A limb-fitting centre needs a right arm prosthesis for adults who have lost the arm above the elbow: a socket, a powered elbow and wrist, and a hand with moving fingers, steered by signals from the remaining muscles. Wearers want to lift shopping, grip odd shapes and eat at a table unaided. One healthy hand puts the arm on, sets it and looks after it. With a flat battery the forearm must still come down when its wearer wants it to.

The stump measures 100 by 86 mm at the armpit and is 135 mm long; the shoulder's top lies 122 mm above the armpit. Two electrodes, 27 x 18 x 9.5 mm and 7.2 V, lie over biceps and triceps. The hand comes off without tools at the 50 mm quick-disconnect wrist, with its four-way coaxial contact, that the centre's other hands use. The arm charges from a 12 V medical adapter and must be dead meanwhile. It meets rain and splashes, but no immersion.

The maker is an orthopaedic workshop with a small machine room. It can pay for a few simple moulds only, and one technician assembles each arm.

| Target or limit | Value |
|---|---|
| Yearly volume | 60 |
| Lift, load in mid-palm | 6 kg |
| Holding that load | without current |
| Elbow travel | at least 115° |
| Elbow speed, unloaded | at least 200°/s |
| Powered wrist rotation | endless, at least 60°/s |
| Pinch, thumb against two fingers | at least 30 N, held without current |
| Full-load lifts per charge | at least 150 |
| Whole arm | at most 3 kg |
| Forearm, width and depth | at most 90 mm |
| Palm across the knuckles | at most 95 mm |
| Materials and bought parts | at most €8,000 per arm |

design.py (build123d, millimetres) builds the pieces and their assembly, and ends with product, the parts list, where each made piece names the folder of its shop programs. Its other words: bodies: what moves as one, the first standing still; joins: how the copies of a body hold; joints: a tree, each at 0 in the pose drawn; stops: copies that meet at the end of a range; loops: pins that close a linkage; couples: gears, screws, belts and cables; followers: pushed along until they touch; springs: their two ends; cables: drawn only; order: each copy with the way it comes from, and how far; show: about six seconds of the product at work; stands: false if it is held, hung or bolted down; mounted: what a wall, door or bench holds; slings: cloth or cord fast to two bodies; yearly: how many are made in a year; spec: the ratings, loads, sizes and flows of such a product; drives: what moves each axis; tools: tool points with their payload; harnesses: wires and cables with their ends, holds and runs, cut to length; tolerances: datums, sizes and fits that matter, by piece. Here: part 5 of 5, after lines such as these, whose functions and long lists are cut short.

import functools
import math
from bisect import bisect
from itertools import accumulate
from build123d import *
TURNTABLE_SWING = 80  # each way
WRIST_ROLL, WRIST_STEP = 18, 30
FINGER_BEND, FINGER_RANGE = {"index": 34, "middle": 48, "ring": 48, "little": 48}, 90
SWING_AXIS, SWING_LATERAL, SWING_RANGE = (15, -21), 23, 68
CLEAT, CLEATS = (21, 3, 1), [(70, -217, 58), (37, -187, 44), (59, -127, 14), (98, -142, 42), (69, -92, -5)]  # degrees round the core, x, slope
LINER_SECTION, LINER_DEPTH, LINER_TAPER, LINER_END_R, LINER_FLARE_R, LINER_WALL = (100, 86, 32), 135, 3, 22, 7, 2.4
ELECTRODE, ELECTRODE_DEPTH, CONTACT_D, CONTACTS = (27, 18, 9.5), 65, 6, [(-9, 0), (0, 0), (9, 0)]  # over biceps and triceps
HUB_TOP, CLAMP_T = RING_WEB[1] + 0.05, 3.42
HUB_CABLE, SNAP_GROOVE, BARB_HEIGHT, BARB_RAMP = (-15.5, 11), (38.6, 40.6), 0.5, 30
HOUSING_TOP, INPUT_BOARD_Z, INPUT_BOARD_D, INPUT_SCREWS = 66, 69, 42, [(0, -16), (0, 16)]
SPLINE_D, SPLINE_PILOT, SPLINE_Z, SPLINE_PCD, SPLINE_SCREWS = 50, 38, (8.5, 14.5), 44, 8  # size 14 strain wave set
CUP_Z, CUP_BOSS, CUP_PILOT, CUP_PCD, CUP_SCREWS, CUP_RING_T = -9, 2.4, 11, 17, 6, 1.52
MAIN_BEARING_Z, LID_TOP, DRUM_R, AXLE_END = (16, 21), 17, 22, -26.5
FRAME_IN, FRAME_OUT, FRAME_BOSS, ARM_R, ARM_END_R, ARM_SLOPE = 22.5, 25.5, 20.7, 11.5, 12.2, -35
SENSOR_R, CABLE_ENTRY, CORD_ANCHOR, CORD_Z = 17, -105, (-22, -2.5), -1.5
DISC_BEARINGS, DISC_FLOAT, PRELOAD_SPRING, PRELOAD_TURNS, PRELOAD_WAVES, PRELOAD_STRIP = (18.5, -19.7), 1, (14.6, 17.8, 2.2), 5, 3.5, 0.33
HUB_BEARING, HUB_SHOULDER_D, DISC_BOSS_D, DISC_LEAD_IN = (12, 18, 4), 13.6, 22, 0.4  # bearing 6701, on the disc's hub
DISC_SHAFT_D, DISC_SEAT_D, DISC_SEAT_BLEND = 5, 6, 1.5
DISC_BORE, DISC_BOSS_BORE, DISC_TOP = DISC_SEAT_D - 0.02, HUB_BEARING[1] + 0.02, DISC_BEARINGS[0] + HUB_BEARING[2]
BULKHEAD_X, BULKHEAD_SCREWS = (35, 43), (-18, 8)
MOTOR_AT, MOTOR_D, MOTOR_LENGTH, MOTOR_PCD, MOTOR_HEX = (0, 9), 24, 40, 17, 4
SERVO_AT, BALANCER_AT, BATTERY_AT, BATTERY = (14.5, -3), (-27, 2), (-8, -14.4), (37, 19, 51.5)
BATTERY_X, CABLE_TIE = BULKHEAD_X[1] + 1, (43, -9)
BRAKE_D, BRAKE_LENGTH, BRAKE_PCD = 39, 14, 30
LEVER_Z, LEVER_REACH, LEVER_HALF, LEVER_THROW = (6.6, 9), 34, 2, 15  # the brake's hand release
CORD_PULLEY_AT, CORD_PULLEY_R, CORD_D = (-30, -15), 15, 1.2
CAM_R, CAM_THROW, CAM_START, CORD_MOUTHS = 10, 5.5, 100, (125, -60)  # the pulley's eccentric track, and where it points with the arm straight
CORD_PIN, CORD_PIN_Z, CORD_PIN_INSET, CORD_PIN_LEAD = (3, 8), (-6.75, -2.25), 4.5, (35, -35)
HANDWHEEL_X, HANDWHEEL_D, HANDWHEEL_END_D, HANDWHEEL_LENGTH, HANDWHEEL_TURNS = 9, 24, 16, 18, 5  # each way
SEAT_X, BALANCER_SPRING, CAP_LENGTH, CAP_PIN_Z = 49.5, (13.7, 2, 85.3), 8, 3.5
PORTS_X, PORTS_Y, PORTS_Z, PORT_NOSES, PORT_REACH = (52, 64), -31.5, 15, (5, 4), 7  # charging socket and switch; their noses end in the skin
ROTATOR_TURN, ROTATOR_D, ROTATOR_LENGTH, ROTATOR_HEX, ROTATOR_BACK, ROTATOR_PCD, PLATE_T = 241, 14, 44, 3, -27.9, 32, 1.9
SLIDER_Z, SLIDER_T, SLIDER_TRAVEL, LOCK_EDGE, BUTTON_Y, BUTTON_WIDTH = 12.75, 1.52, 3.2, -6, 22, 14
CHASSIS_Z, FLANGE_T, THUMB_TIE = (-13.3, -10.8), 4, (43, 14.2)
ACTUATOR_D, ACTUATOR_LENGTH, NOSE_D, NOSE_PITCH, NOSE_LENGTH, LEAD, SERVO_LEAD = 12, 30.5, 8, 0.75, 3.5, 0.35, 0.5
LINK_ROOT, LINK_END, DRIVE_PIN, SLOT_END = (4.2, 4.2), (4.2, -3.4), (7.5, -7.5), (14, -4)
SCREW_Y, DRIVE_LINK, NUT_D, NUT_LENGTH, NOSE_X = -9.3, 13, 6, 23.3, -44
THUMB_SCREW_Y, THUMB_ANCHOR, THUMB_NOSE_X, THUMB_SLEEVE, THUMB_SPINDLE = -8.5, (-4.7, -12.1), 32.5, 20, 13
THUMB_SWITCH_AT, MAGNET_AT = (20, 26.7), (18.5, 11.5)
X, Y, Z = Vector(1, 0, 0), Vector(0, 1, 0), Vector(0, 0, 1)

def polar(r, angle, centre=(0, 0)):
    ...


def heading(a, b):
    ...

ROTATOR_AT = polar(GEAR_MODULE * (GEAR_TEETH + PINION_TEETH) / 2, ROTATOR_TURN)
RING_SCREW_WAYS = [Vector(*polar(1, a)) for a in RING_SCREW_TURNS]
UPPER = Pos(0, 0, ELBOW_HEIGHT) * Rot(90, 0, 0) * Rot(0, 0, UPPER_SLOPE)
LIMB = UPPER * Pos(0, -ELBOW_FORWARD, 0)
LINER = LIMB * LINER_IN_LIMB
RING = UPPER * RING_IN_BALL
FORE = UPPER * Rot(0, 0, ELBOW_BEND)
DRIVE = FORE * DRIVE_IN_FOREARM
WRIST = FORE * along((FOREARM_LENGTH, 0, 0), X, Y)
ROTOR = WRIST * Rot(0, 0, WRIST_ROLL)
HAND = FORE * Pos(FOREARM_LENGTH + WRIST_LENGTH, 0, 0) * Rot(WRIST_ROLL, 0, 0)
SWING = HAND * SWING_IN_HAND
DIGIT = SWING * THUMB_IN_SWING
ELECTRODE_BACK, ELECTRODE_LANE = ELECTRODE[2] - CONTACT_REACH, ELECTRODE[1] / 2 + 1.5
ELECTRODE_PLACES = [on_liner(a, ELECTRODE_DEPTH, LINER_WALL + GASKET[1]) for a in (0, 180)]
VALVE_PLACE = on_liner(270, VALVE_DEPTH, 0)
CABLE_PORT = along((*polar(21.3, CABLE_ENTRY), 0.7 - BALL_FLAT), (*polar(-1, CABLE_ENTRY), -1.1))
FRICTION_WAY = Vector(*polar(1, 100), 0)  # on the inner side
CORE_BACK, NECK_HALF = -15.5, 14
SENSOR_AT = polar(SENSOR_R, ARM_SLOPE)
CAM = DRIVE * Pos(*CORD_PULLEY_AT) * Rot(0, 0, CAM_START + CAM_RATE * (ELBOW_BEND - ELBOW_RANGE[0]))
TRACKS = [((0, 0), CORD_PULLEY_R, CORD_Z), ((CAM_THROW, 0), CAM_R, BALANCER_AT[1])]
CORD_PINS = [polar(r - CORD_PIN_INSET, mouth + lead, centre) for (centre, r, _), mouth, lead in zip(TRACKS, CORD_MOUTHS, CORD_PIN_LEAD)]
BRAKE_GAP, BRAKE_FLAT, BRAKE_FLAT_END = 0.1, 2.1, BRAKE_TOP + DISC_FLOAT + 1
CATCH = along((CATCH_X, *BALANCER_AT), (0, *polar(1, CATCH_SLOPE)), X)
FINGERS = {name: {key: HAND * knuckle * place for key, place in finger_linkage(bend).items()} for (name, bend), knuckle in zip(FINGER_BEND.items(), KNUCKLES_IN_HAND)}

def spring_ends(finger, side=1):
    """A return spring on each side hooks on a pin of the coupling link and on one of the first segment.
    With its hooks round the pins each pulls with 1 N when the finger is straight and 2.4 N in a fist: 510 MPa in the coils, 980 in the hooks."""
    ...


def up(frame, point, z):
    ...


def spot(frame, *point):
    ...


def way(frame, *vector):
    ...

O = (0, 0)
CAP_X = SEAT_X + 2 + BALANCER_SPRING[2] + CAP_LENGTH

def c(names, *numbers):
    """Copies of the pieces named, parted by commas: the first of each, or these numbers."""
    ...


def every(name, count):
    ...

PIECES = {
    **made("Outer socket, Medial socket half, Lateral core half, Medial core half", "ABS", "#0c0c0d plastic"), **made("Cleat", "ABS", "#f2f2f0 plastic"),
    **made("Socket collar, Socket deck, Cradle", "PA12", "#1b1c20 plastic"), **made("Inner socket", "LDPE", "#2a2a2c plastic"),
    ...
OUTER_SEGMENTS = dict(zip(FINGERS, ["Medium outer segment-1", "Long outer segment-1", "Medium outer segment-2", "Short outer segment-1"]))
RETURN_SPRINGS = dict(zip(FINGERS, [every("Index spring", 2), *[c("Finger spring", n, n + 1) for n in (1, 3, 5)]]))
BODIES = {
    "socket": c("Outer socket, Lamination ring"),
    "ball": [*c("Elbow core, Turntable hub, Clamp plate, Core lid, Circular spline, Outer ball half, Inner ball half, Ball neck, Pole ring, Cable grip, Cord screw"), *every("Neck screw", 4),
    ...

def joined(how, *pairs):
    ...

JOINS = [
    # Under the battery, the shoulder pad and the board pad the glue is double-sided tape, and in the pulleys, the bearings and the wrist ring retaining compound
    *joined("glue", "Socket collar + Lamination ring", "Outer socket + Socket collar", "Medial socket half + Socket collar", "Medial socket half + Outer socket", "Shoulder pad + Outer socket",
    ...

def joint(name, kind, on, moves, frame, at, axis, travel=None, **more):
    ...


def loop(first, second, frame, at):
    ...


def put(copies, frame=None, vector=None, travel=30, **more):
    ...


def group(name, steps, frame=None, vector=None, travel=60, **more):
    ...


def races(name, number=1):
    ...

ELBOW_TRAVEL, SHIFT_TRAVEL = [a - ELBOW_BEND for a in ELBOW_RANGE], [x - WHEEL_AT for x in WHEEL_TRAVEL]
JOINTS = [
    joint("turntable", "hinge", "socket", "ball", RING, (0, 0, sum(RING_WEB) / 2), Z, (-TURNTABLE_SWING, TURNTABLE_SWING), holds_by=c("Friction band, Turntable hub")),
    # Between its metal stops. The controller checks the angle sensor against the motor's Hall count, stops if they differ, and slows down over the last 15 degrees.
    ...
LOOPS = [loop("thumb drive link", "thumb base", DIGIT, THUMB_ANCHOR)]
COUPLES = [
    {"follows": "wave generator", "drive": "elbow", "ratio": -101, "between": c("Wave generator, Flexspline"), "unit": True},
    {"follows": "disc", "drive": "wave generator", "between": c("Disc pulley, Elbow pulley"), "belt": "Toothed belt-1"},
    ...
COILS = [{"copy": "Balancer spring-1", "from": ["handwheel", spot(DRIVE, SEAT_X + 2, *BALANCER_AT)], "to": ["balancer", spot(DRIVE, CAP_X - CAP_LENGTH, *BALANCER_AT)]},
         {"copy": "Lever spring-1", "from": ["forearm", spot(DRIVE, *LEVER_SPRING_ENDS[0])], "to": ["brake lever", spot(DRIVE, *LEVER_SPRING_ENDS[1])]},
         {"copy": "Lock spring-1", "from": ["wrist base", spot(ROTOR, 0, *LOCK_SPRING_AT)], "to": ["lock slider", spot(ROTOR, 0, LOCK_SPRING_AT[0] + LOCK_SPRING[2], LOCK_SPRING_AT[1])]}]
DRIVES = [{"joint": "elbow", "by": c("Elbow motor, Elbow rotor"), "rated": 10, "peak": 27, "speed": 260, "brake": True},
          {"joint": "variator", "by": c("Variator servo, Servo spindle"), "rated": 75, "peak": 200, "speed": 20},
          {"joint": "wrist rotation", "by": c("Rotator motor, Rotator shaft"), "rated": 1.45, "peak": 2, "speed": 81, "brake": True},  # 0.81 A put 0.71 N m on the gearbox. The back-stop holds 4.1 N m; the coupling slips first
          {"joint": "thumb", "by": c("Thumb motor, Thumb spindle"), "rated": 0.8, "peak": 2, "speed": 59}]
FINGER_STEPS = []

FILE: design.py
for n, (name, f) in enumerate(FINGERS.items(), 1):
    base, first, outer, link, pins = f["base"], f["first"], OUTER_SEGMENTS[name], f["link"], c("Link pin, Outer link pin", n)
    BODIES |= {name: [*c("First segment, Spring post, Finger pivot, Middle pivot", n), *c("Pivot screw", *range(4 * n - 3, 4 * n + 1)), *RETURN_SPRINGS[name]],
               f"{name} tip": [outer, pins[1], f"Finger pad-{n}"], f"{name} link": c("Coupling link, Spring pin", n), f"{name} spindle": c("Finger spindle", n),
               f"{name} nut": c("Finger nut, Nut pin", n), f"{name} drive link": c("Drive link, Drive pin", n)}
    JOINS += joined("glue", f"Finger pad-{n} + {outer}", f"Spring post-{n} + First segment-{n}", f"Spring pin-{n} + Coupling link-{n}")
    JOINS += joined("press", f"{pins[0]} + Knuckle block-{n}", f"{pins[1]} + {outer}", *[f"{a}-{n} + {b}-{n}" for a, b in [
        ("Finger sleeve", "Knuckle block"), ("Nut pin", "Finger nut"), ("Drive pin", "Drive link")]])
    JOINTS += [joint(name, "hinge", "hand", name, base, O, -Z, (-FINGER_BEND[name], FINGER_RANGE - FINGER_BEND[name])),
               joint(f"{name} middle joint", "hinge", name, f"{name} tip", f["outer"], O, -Z), joint(f"{name} link", "hinge", "hand", f"{name} link", link, O, -Z),
               joint(f"{name} nut", "slide", "hand", f"{name} nut", f["nut"], (-NUT_LENGTH, 0), X), joint(f"{name} drive link", "hinge", f"{name} nut", f"{name} drive link", f["nut"], O, Z),
               joint(f"{name} spindle", "hinge", "hand", f"{name} spindle", base, (NOSE_X, SCREW_Y), X)]
    LOOPS += [loop(f"{name} link", f"{name} tip", f["outer"], LINK_END),
              loop(f"{name} drive link", name, first, DRIVE_PIN)]
    COUPLES += [{"follows": f"{name} spindle", "drive": f"{name} nut", "ratio": -360 / LEAD, "between": c("Finger spindle, Finger nut", n)}]
    COILS += [{"copy": copy, "from": [f"{name} link", list(spring_ends(f, side)[0])], "to": [name, list(spring_ends(f, side)[1])]} for copy, side in zip(RETURN_SPRINGS[name], (1, -1))]
    DRIVES += [{"joint": name, "by": c("Finger motor, Finger spindle", n), "rated": 0.65, "peak": 1.7, "speed": 81}]
    FINGER_STEPS += group(name + " finger", [
        put(c("Knuckle block", n)), put(c("Finger sleeve", n), base, -X), put(c("Finger motor, Finger spindle", n), base, -X),
        *group(name + " nut", [put(c("Finger nut", n)), put(c("Drive link", n), base, X), put(c("Nut pin", n), base, Z)], base, X, 40),
        *group(name + " link", [put(c("Coupling link", n)), put(c("Spring pin", n), base, Z)], link, (0.7, 0.7, 0), 20), put(pins[:1], base, Z),
        *group(name + " tip", [put([outer]), put(c("Finger pad", n), f["outer"], (0.5, -0.87, 0))], f["outer"], (0.5, 0.87, 0), 20), put(pins[1:], base, Z),
        put(c("First segment", n), first, Y), put(c("Finger pivot, Middle pivot", n), base, -Z), put(c("Pivot screw", 4 * n - 3, 4 * n - 1), base, Z),
        put(c("Pivot screw", 4 * n - 2, 4 * n), base, -Z), put(c("Drive pin, Spring post", n), base, Z), put(RETURN_SPRINGS[name], first, -Y)],
        path=[way(base, 0, 26, 0), way(base, 90, 0, 0)])


def on_track(k, *wraps):
    """Points of a cord on one of the pulley's tracks, so many degrees from the mouth of its pocket."""
    centre, r, z = TRACKS[k]
    return [["cord pulley", spot(CAM, *polar(r, CORD_MOUTHS[k] + a, centre), z), way(CAM, *polar(1, CORD_MOUTHS[k] + a + 90))] for a in wraps]


def on_pin(k, sense):
    """The throat of a cord's eye, where it leaves (1) or reaches (-1) its pin in the pulley."""
    centre, r, z = TRACKS[k]
    out = heading(CORD_PINS[k], polar(r, CORD_MOUTHS[k], centre))
    return ["cord pulley", spot(CAM, *polar(CORD_PIN[0] / 2, out, CORD_PINS[k]), z), way(CAM, *polar(sense, out))]


CORD = [["ball", spot(UPPER, CORD_ANCHOR[0] + 2, NECK_HALF + 1, CORD_ANCHOR[1]), way(UPPER, *X)],
        ["ball", spot(UPPER, *polar(DRUM_R + CORD_D / 2, 125), CORD_Z), way(UPPER, *polar(1, 35))],
        ["forearm", spot(FORE, *polar(DRUM_R + CORD_D / 2, 9), CORD_Z), way(FORE, *polar(1, -81))],
        ["forearm", spot(DRIVE, *polar(CORD_PULLEY_R, 180, CORD_PULLEY_AT), CORD_Z), way(DRIVE, *-Y)], *on_track(0, -70, 0), on_pin(0, -1)]
SPRING_CORD = [on_pin(1, 1), *on_track(1, 0, 55, 110), ["handwheel", spot(DRIVE, HANDWHEEL_X, *BALANCER_AT), way(DRIVE, *X)],
               ["balancer", spot(DRIVE, CAP_X - CAP_PIN_Z - 1.25, *BALANCER_AT), way(DRIVE, *X)]]

ELBOW_STEPS = [
    put("Elbow core"), put("Cord screw", UPPER, Y), put(races("Elbow", 2), UPPER, -Z), put("Pole ring", UPPER, -Z),
    *group("axle", [put("Elbow axle"), put(every("Cup pin", 2), FORE, Z), put("Flexspline", FORE, Z), put("Cup ring", FORE, Z), put(every("Cup screw", CUP_SCREWS), FORE, Z)], FORE, Z),
    put("Circular spline", UPPER, Z),

    *group("input", [put("Input shaft"), put("Wave generator", FORE, -Z), put("Hub set screw", FORE, X), put(races("Shaft"), FORE, -Z)], FORE, Z),
    put("Core lid", UPPER, Z), put(every("Spline screw", SPLINE_SCREWS), UPPER, Z), put(races("Elbow"), UPPER, Z),
    put("Outer ball half", UPPER, Z, 45), put("Inner ball half", UPPER, -Z, 45), put("Turntable hub", RING, Z), put(every("Ball half screw", 2), RING, Z), put("Cable grip", RING, Z),
    *group("inner side", [put("Inner frame side"), put(races("Shaft", 2), FORE, Z), put("Brake, Brake rotor, Brake lever", FORE, Z), put(every("Brake screw", 3), FORE, -Z), put("Angle sensor", FORE, -Z),
                          put("Lever post", FORE, Z), put("Lever spring", DRIVE, -Y), put("Frame spacer", FORE, Z), put(c("Frame screw", 6), FORE, -Z)], FORE, -Z),
    put("Axle washer", FORE, -Z), put("Axle screw", FORE, -Z), *group("cord pulley", [put("Cord pulley"), put("Cord pin", FORE, -Z)], FORE, Z, 45), put("Variator case", FORE, Z, 40),
    # The drive slides in from the front. To change the wheel it comes out again after four screws and the cord's pin, while disc, brake and belt stay
    *group("drive", [put("Bulkhead"), put(every("Guide rod", 2), DRIVE, -X), put("Elbow motor, Elbow rotor", DRIVE, X, 50), put(every("Motor screw", 3), DRIVE, -X), put("Variator servo, Servo spindle", DRIVE, X, 50),
                     put("Carrier", DRIVE, X, 50), put(every("Carrier screw", 2), DRIVE, -X), put("Charging socket, Power switch", DRIVE, -Y), put("Battery", DRIVE, -Z),
                     *group("wheel", [put("Friction wheel"), put("Friction tyre", DRIVE, -X), put("Shift fork", DRIVE, Y)], DRIVE, -X),
                     *group("steady", [put("Steady plate"), put(races("Steady"), DRIVE, -X)], DRIVE, -X), put(every("Steady screw", 2), DRIVE, -X),
                     put("Handwheel", DRIVE, -X, 50), put("Spring seat", DRIVE, X, 130), put("Balancer spring", DRIVE, X, 130),
                     *group("spring cap", [put("Spring cap"), put("Cap pin", DRIVE, Z)], DRIVE, X), put("Catch pin", DRIVE * CATCH, -Z)], DRIVE, X),
    put(c("Frame screw", 2, 4), FORE, -Z), put(c("Cord pin", 2), FORE, Z),
    *group("disc", [put("Disc shaft"), put("Friction disc", FORE, Z), put(races("Disc"), FORE, Z)], FORE, Z), put("Variator lid", FORE, Z), put("Preload spring", FORE, Z),
    *group("outer side", [put("Outer frame side"), put(races("Input"), FORE, -Z), put("Idler nut", FORE, -Z), put("Idler stud", FORE, Z), put(races("Idler"), FORE, Z)], FORE, Z),
    put(c("Frame screw", 1, 3, 5), FORE, Z), put(every("Case screw", 2), FORE, Z), put("Elbow pulley, Disc pulley", FORE, Z), put("Toothed belt", in_place="wound"),  # with the idler slackened
    put("Main board", FORE, Y), put(every("Main board screw", 2), FORE, Y),
    *group("outer cap", [put("Outer ball shield"), put("Outer axle cap", FORE, Z)], FORE, Z), put("Cap screw", FORE, Z),
    *group("inner cap", [put("Inner ball shield"), put("Inner axle cap", FORE, -Z)], FORE, -Z), put(c("Cap screw", 2), FORE, -Z), put("Ball neck", path=[way(RING, 0, 0, 6), way(UPPER, 0, -60, 0)]),
    *group("ring", [put("Lamination ring"), put("Stop pin", RING, Z), put("Friction band", RING, -Z), put("Friction screw", RING, FRICTION_WAY)], RING, Z),
    put("Clamp plate", RING, Z), put(every("Neck screw", 4), RING, Z, 40),
    put("Input housing", RING, Z), put(c("Cable grip", 2), RING, Z), put("Input board", RING, Z), put(every("Input board screw", 2), RING, Z),
    put("Forearm shell", FORE, X, 250), put(c("Shell screw", 1, 3), FORE, Z), put(c("Shell screw", 2, 4), FORE, -Z), put("Upper panel", FORE, (0.6, 0.8, 0), 50),
    put("Lower panel", DRIVE, -Y, 40), put("Rear panel screw, Front panel screw", DRIVE, -Y),
]
WRIST_STEPS = [
    *group("rotator", [put("Wrist ring"), put("Coupling insert, Coupling race, Ball cage", WRIST, -Z),
                       *group("rotator drive", [put("Rotator plate"), put("Rotator motor, Rotator shaft", WRIST, -Z), put(every("Rotator motor screw", 2), WRIST, Z), put("Wrist pinion", WRIST, Z),
                                                *group("wrist gear", [put("Wrist gear"), put(every("Gear pin", 3), WRIST, Z)], WRIST, Z),
                                                put("Rotator lid", WRIST, Z), put(every("Rotator plate screw", 3), WRIST, Z)], WRIST, -Z),
                       put("Coaxial plug, Coaxial socket", WRIST, -Z, 40)], WRIST, Z, 80),
    put("Hand coupling", WRIST, Z), put(every("Cage screw", 4), WRIST, Z),
    *[put(c("Wrist ring screw", n), WRIST, out) for n, out in enumerate(RING_SCREW_WAYS, 1)],
    put("Wrist base", ROTOR, Z), put("Lock slider", ROTOR, Z), put("Lock spring", ROTOR, Z), put("Wrist rocker", path=[way(ROTOR, 0, SLIDER_TRAVEL, 0), way(ROTOR, 0, 0, 25)]),
    put("Wrist cover", ROTOR, Z), put(every("Wrist base screw", 4), ROTOR, Z), put("Wrist pin", ROTOR, X), put(c("Wrist pin", 2), ROTOR, -X), put("Wrist plate", ROTOR, Z),
]
THUMB_STEPS = [
    put("Thumb body"),
    *group("thumb drive", [put("Thumb sleeve"), put("Thumb motor, Thumb spindle", DIGIT, X),
                           *group("thumb nut", [put("Thumb nut"), put("Thumb drive link", DIGIT, -X), put("Thumb nut pin", DIGIT, Z)], DIGIT, -X)], DIGIT, X, 95),
    put("Thumb bracket", SWING, -X), put("Thumb magnet", SWING, Z), put("Anchor pin", DIGIT, Z),
    *group("thumb tip", [put("Thumb tip"), put("Thumb pad", DIGIT, (0.5, -0.87, 0)), put("Thumb link", DIGIT, -X), put("Tip pin", DIGIT, Z)], DIGIT, X, 30),
    put("Stay pin", DIGIT, Z), put(every("Thumb pivot", 2), DIGIT, -Z), put(c("Thumb screw", 1, 3), DIGIT, Z), put(c("Thumb screw", 2, 4), DIGIT, -Z),
]
HAND_STEPS = [
    put("Palm chassis", HAND, X), put(every("Chassis screw", 4), HAND, X, 15), put("Detent plunger, Detent ball", HAND, Z), put("Thumb switch", HAND, Z),
    *FINGER_STEPS, put(every("Knuckle screw", 8), HAND, -Z, 12),
    *group("hand board", [put("Hand board"), put("Board pad", HAND, -Z)], HAND, Z), put(every("Hand board screw", 2), HAND, Z),
    put("Palm shell", HAND, -Z), *group("thumb", THUMB_STEPS, HAND, -Z), put("Swing pin", path=[way(HAND, 19, 0, 0), way(HAND, 0, 0, -20)]),
    put("Back cover", HAND, Z), put(every("Palm screw", 2), HAND, -Z), put("Palm cover", path=[way(HAND, 0, 0, -5), way(HAND, 0, 10, -21), way(DIGIT, 130, 0, 0)]), put("Thumb boot", DIGIT, X, 130),
]
INTO_SOCKET = [way(LINER, 0, 0, 10 - LINER_DEPTH), way(LINER, -9, 0, -13), way(LINER, 0, -130, 0)]
SOCKET_STEPS = [
    *group("socket", [put("Medial core half"), put("Socket collar", LIMB, Z, 90), put("Cradle", LIMB, Z, 90),
                      *group("deck", [put("Socket deck"), put(every("Socket insert", 4), LINER, -Z)], LIMB, Z, 90), put("Lateral core half", LIMB, Z, 90),
                      put("Lattice", in_place="wound"), put("Front stay, Middle stay, Rear stay", LIMB, Z), put(every("Cleat", len(CLEATS)), LIMB, Z),
                      put("Outer socket", LIMB, Z, 90), put("Medial socket half", LIMB, -Z, 90)], RING, Z),
    # The leads are plugged while the liner lies beside the socket; their slack coils under it
    *group("inner socket", [put("Inner socket"), *[put(c(name, n), LINER * place, Z) for n, place in enumerate(ELECTRODE_PLACES, 1) for name in ("Electrode gasket", "Electrode")]], path=INTO_SOCKET),
    put(every("Socket screw", 4), path=INTO_SOCKET),
    *group("valve", [put("Suction valve"), put("Valve seal", LINER * VALVE_PLACE, Z)], path=[way(LINER * VALVE_PLACE, 0, 0, -35), *INTO_SOCKET]), put("Valve nut", LINER * VALVE_PLACE, Z),
    put("Shoulder pad", path=[way(LIMB, 30, 0, 0), way(LIMB, 0, 0, -90)]),
]


# ---------------------------------------------------------------- Wiring
NETS = {"input": "VSW GND IN_DOWN IN_UP", "hand": "VSW VSW GND GND HAND_DOWN HAND_UP", "phases": "PHASE_A PHASE_B PHASE_C", "halls": "+3V3 GND HALL_A HALL_B HALL_C MOTOR_HEAT",
        "brake": "VSW BRAKE", "angle": "+3V3 GND SINE COSINE", "charger": "CHARGE GND", "switch": "ON", "rotator": "ROTATOR_1 ROTATOR_2", "battery": "GND BAT",
        "thermistor": "PACK_HEAT GND", "lateral": "+3V3 GND LATERAL",
        **{muscle: f"VSW {muscle.upper()} GND" for muscle in ("biceps", "triceps")},
        **{name: "{0}_1 {0}_2 +3V3 GND {0}_COUNT".format(name.upper()) for name in (*FINGERS, "thumb", "servo")}}
COLOURS = {"GND": "black", "VSW": "red", "BAT": "red", "+3V3": "orange"}


def plug(board, reference, **more):
    return {"board": f"{board} board-1", "ref": reference, **more}


def leads(copy, frame, at, out, row=Z, by="lead", **more):
    return {"on": copy, "by": by, "at": spot(frame, *at), "out": way(frame, *out), "row": way(frame, *row), **more}


def hold(how, copy, frame, at, run=X, **more):
    return {**({how: copy} if how in ("tie", "by") else {"by": how, "on": copy}), "at": spot(frame, *at), "along": way(frame, *run), **more}


def via(frame, *points):
    return [spot(frame, *p) for p in points]


def cores(name, amps=0.02, size="AWG30", end=None, first=1, fused=None, loaded=2):
    """The wires from a board's plug to the unit of this name; the first ones carry the current, the rest signals."""
    colour = lambda k, net: COLOURS.get(net, ("brown", "blue", "yellow", "green", "white", "grey")[k])
    return [[f"{fused}>{net}" if fused and net == "VSW" else net, f"{end or name + ' plug'}.{first + k}", f"{name}.{k + 1}",
             f"{size if k < loaded else 'AWG30'} silicone {colour(k, net)}", amps if k < loaded else 0.01] for k, net in enumerate(NETS[name].split())]


def lead_set(name, after, board_end, unit_end, run, holds=None, cover=None, **wire):
    run = [name, *run, name + " plug"]
    return {"name": name.capitalize(), "after": after, "ends": {name + " plug": board_end, name: unit_end}, "holds": holds or {},
            "runs": [{"via": run, "cover": cover} if cover else run], "wires": cores(name, **wire)}


# BAT: the pack, 7.2 V; its protection opens at 15 A. The controller cuts the elbow's current back from 50 C in the pack or 80 C in the motor (Thermistor, Halls).
# CHARGE: a 12 V medical adapter, through a 1 A fuse and a diode to the LTC4002, which bears 22 V and charges with 0.77 A.
#   The socket's break contact lies in the power switch's line: plugged in, the arm is off (Ports).
# VBAT: behind the 15 A fuse; three BTN8982 half bridges drive the elbow motor, 3.4 A for good and 9.3 A at most (Battery, Phases).
# VSW: behind the power switch's transistor, 5 A; without it all drivers stop and the brake shuts (Ports). It feeds the servo with 1.1 A at most and the rotator with 0.81 A,
#   each by a DRV8231A that chops at this current and reports it, so that a stalled motor is switched off (Servo, Rotator).
# VAUX: VSW behind a 0.5 A fuse, for the brake, 0.2 A by an AO3400 (Elbow), and for the input board and the electrodes (Elbow, Biceps, Triceps).
# VHAND: VSW behind a resettable 4 A fuse, on doubled wires through the coaxial plug to the hand board (Hand, Wrist), whose five DRV8837 give a digit 1.1 A at most (Index to Thumb).
# +3V3: a 250 mA regulator on each board, for its controller, the Hall sensors (Halls), the angle sensor (Elbow), the turn counters and the thumb switch (Lateral).
FRAME_LANE, BOARDS_IN = -FRAME_OUT - 1.4, {"after": "Input board screw-1"}
ELECTRODE_LEAD = 330  # 210 let the liner out of its cradle; the rest lays it aside for a hand
MOTOR_BACK = NOSE_X - NOSE_LENGTH - ACTUATOR_LENGTH
HARNESSES = [
    lead_set("biceps", "Back cover-1", plug("Input", "J2", keyed="marked front"), leads("Electrode-1", LINER * ELECTRODE_PLACES[0], (ELECTRODE[0] / 2, 0, ELECTRODE_BACK / 2), X, Y),
             [ELECTRODE_LEAD, *via(LIMB, (-96, 60, 0), (-86, 42, 26), (-86, 8, 38), (-88, -26, 22), (-88, -28, -16), (-85, 2, -36), (-83, 28, -20))]),
    lead_set("triceps", "Back cover-1", plug("Input", "J3", keyed="marked rear"), leads("Electrode-2", LINER * ELECTRODE_PLACES[1], (ELECTRODE[0] / 2, 0, ELECTRODE_BACK / 2), X, Y),
             [ELECTRODE_LEAD, *via(LIMB, (-116, -35, 0), (-88, -38, -12), (-76, -10, -35), (-74, 28, -26), (-73, 38, 4), (-76, 14, 30), (-81, -14, 20))]),
    {"name": "Elbow", "after": "Cable grip-1",
     "ends": {"input": plug("Input", "J1", fitted_in_place=True, **BOARDS_IN),
              **{name + " plug": plug("Main", socket, keyed="by its length", **BOARDS_IN) for name, socket in (("input", "J7"), ("angle", "J6"), ("brake", "J5"))},
              "angle": leads("Angle sensor-1", FORE, (*polar(3, -15, SENSOR_AT), FRAME_LANE), (*polar(1, -15), 0), Y, **BOARDS_IN),
              "brake": leads("Brake-1", DRIVE, (*polar(BRAKE_D / 2, 50), -16), (*polar(1, 50), 0), **BOARDS_IN)},
     "holds": {"housing": hold("by", "Cable grip-2", RING, (0, 0, HOUSING_TOP - 1), Z, after="Cable grip-2"),
               "hub": hold("by", "Cable grip-1", RING, (*HUB_CABLE, HUB_TOP - 1), Z),
               "port": hold("glue", "Inner ball half-1", UPPER * CABLE_PORT, (0, 0, 0), Z), "arm": hold("tie", "Inner frame side-1", FORE, (*CABLE_TIE, FRAME_LANE), **BOARDS_IN),
               "side": hold("tape", "Inner frame side-1", FORE, (86, 3, FRAME_LANE), (1, 0.7, 0), **BOARDS_IN), "bulkhead": hold("tape", "Bulkhead-1", DRIVE, (40, 19.5, -17.2), **BOARDS_IN),
               "fork": {"at": spot(FORE, 200, 13, -11), "along": way(FORE, *X)}},
     "runs": [["input", 28, *via(RING, (-4.5, 0, 82)), "housing", 43, "hub", 44, *via(UPPER, (-17, -22, -9), (-9.5, -26.5, -10.5)), "port",
               78, *via(FORE, (0, 0, -30.3), (14, -3, -30)), "arm", 50, "side", 31, *via(FORE, (96, 13, -25)), "bulkhead", 100, *via(FORE, (130, 18, -15), (162, 19.5, -8)), "fork", 26, "input plug"],
              ["angle", 29, "arm"], ["brake", 30, "bulkhead"], ["fork", 33, *via(FORE, (220, 13, -14.5)), "angle plug"], ["fork", 45, *via(FORE, (225, 15.5, -12.5)), "brake plug"]],
     "wires": [*cores("input", 0.03, fused="VAUX"), *cores("angle"), *cores("brake", 0.2, fused="VAUX")]},
    lead_set("battery", "Main board screw-1", plug("Main", "J1"), leads("Battery-1", DRIVE, (BATTERY_X + BATTERY[2], -21, BATTERY_AT[1]), X),
             [42, *via(FORE, (177, -10, -12), (172, -5.5, -12), (167.5, -0.5, -11.5))], amps=8, size="AWG18"),
    lead_set("thermistor", "Main board screw-1", plug("Main", "J11", keyed="marked T"), leads("Battery-1", DRIVE, (BATTERY_X + BATTERY[2], 4, BATTERY_AT[1]), X),
             [90, *via(FORE, (180, 14, -6), (205, 16, 5), (226, 14, 13.5))]),
    lead_set("phases", "Main board screw-1", plug("Main", "J2"), leads("Elbow motor-1", DRIVE, (BULKHEAD_X[1] + MOTOR_LENGTH, -8, MOTOR_AT[1]), X), [25], amps=5, size="AWG20", loaded=3),
    lead_set("halls", "Main board screw-1", plug("Main", "J3", keyed="marked H"), leads("Elbow motor-1", DRIVE, (BULKHEAD_X[1] + MOTOR_LENGTH, 7, MOTOR_AT[1]), X),
             [80, *via(FORE, (180, 12, 9), (212, 13, 9.5))]),
    lead_set("servo", "Main board screw-1", plug("Main", "J4", keyed="marked S"), leads("Variator servo-1", DRIVE, (BULKHEAD_X[1] + ACTUATOR_LENGTH, *SERVO_AT), X),
             [90, *via(FORE, (170, 16, 0), (212, 13, -0.5))], amps=0.6, size="AWG28"),
    {"name": "Ports", "after": "Main board screw-1",
     "ends": {"plug": plug("Main", "J8", keyed="by its length"),
              **{name: leads(copy, DRIVE, (x, PORTS_Y + 10, PORTS_Z), Y, by="solder", pitch=2.5) for name, copy, x in zip(("charger", "switch"), c("Charging socket, Power switch"), PORTS_X)}},
     "holds": {"motor": hold("tape", "Elbow motor-1", DRIVE, (80, -10.8, 16.5))},
     "runs": [["charger", 34, "motor", 95, *via(FORE, (163, 2, 19), (176, 11, 17), (218, 13, 15)), "plug"], ["switch", 20, "motor"]],
     "wires": [*cores("charger", 0.65, "AWG28", "plug"), *cores("switch", end="plug", first=3)]},
    {"name": "Interlock", "after": "Main board screw-1",
     "ends": {name: leads(copy, DRIVE, (x, PORTS_Y + 10, PORTS_Z), Y, by="solder") for name, copy, x in (("charger", "Charging socket-1", PORTS_X[0] + 2.8), ("switch", "Power switch-1", PORTS_X[1] - 2.8))},
     "runs": [["charger", 12, "switch"]], "wires": [["UNPLUGGED", "charger.1", "switch.1", "AWG30 silicone blue", 0.01]]},
    lead_set("rotator", "Main board screw-1", plug("Main", "J9", keyed="by its length"), leads("Rotator motor-1", WRIST, (*ROTATOR_AT, ROTATOR_BACK - ROTATOR_LENGTH), -Z, X),
             [85, *via(FORE, (198, -6, -16), (197, 2, -22.6), (212, 8, -21), (236, 11, -19))], amps=0.6, size="AWG28"),
    lead_set("hand", "Main board screw-1", plug("Main", "J10"), leads("Coaxial plug-1", WRIST, (6, 0, ROTATOR_BACK - 1.5), X, Y),
             [92, *via(FORE, (246, 16, -4), (216, 19, -5), (210, 19.5, 0.5), (216, 19, 6), (237, 17, 4))], amps=2, size="AWG26", loaded=4, fused="VHAND"),
    {**lead_set("hand", "Hand board screw-1", plug("Hand", "J6", fitted_in_place=True), leads("Coaxial socket-1", ROTOR, (0, 0, ROTATOR_BACK + 27), Z, X),
                [65, *via(HAND, (-10, 0, 0), (2, 0, 0))], cover="sleeve", amps=2, size="AWG26", loaded=4), "name": "Wrist"},
    *[lead_set(name, "Hand board screw-1", plug("Hand", f"J{n}", keyed="by its length"),
               leads(f"Finger motor-{n}", f["base"], (MOTOR_BACK, SCREW_Y - 1, 0), -X),
               [25, *via(f["base"], (MOTOR_BACK - 6, SCREW_Y + 4, -1))], amps=0.5) for n, (name, f) in enumerate(FINGERS.items(), 1)],
    lead_set("lateral", "Hand board screw-1", plug("Hand", "J7"), leads("Thumb switch-1", up(HAND, THUMB_SWITCH_AT, CHASSIS_Z[1]), (-1, 0, 1.5), Z, Y),
             [55, *via(HAND, (18, 28, -2), (23, 29.5, 6), (32, 25, 11), (40, 18.5, 14))]),
    lead_set("thumb", "@thumb drive", plug("Hand", "J5", keyed="by its length", fitted_in_place=True, after="Swing pin-1"), leads("Thumb motor-1", DIGIT, (THUMB_NOSE_X + ACTUATOR_LENGTH, -15.8, 0), -X),
             [45, "root", 46, *via(SWING, (29, 15, 0), (32, 3, 0)), "palm", 60, *via(HAND, (57, 22, -16), (58, 30, -12), (64, 31.5, -3), (69, 28, 4.5))],
             {"root": hold("glue", "Thumb body-1", DIGIT, (18.5, -17.5, 0)), "palm": hold("tie", "Palm chassis-1", HAND, (*THUMB_TIE, CHASSIS_Z[0] - 1.3), after="Swing pin-1")}, amps=0.6),
]
OPEN_HAND = {name: -bend for name, bend in FINGER_BEND.items()}
product = {
    "name": "Above-elbow myoelectric arm prosthesis",
    "yearly": 60,
    "pieces": PIECES, "bodies": BODIES, "joins": JOINS, "joints": JOINTS, "loops": LOOPS, "couples": COUPLES, "springs": COILS, "drives": DRIVES, "harnesses": HARNESSES,
    "stops": [*[{"joint": "elbow", "at": a, "between": c("Elbow axle, Elbow core")} for a in ELBOW_TRAVEL],
              *[{"joint": "variator", "at": x, "between": c("Shift fork, " + end)} for x, end in zip(SHIFT_TRAVEL, ("Steady plate", "Bulkhead"))],
              *[{"joint": "brake release", "at": a, "between": c("Brake lever, Lower panel")} for a in (0, LEVER_THROW)],
              *[{"joint": "brake hub", "at": side * BRAKE_GAP, "between": c("Brake rotor, Brake")} for side in (1, -1)],
              *[{"joint": "turntable", "at": side * TURNTABLE_SWING, "between": c("Clamp plate, Stop pin")} for side in (1, -1)],
              *[{"joint": "wrist flexion", "at": side * WRIST_STEP, "between": c("Wrist plate, Wrist cover")} for side in (1, -1)],
              *[{"joint": "thumb swing", "at": a, "between": c("Thumb bracket, Palm chassis")} for a in (0, SWING_RANGE)],
              {"joint": "wrist lock", "at": 0, "between": c("Lock slider, Wrist rocker")}, {"joint": "wrist lock", "at": SLIDER_TRAVEL, "between": c("Lock slider, Wrist base")}],
    "followers": [{"joint": "detent", "between": c("Detent ball, Thumb bracket"), "toward": -1}],
    "slings": [["Thumb boot-1", "hand", "thumb"]],
    "cables": [{"d": CORD_D, "finish": "white fabric", "through": cord} for cord in (CORD, SPRING_CORD)],  # braided UHMWPE, 1500 N, made to length with a locked eye splice at each end; they bear 190 N
    "tools": [{"on": "Palm chassis-1", "at": spot(HAND, 60, -4, -23), "payload_kg": 6}],  # the load lies on the middle of the palm
    "order": [*ELBOW_STEPS, *WRIST_STEPS, *HAND_STEPS, *SOCKET_STEPS],
    "show": [{"move": {"elbow": -55, "turntable": 20, **OPEN_HAND}, "seconds": 1.3},
             {"move": {"thumb swing": SWING_RANGE, "wrist lock": SLIDER_TRAVEL, "variator": SHIFT_TRAVEL[1]}, "seconds": 0.6},
             {"move": {"index": 0, "middle": -16, "ring": 21, "little": 21, "thumb": 6, "wrist flexion": -WRIST_STEP}, "seconds": 0.9},
             {"move": {"elbow": ELBOW_TRAVEL[1] - 3, "turntable": 0, "wrist flexion": 0}, "seconds": 1.1},
             {"move": {"wrist rotation": 130, "wrist lock": 0}, "seconds": 1.6},
             {"move": {"wrist rotation": 0, "elbow": 0, "variator": 0, "thumb": 0, "thumb swing": 0, **dict.fromkeys(FINGERS, 0)}, "seconds": 1.6}],
    "tolerances": {"Disc shaft": {"features": [{"at": [DISC_SEAT_D / 2, 0, DISC_BEARINGS[0]], "size": "js6"}]},
                   "Friction disc": {"features": [{"at": [HUB_BEARING[0] / 2, 0, DISC_TOP - HUB_BEARING[2] / 2], "size": "js5"}]}},
    "stands": False, "mounted": ["Outer socket-1"],
    "spec": {"grams": 2300, "volts": 7.2},
}
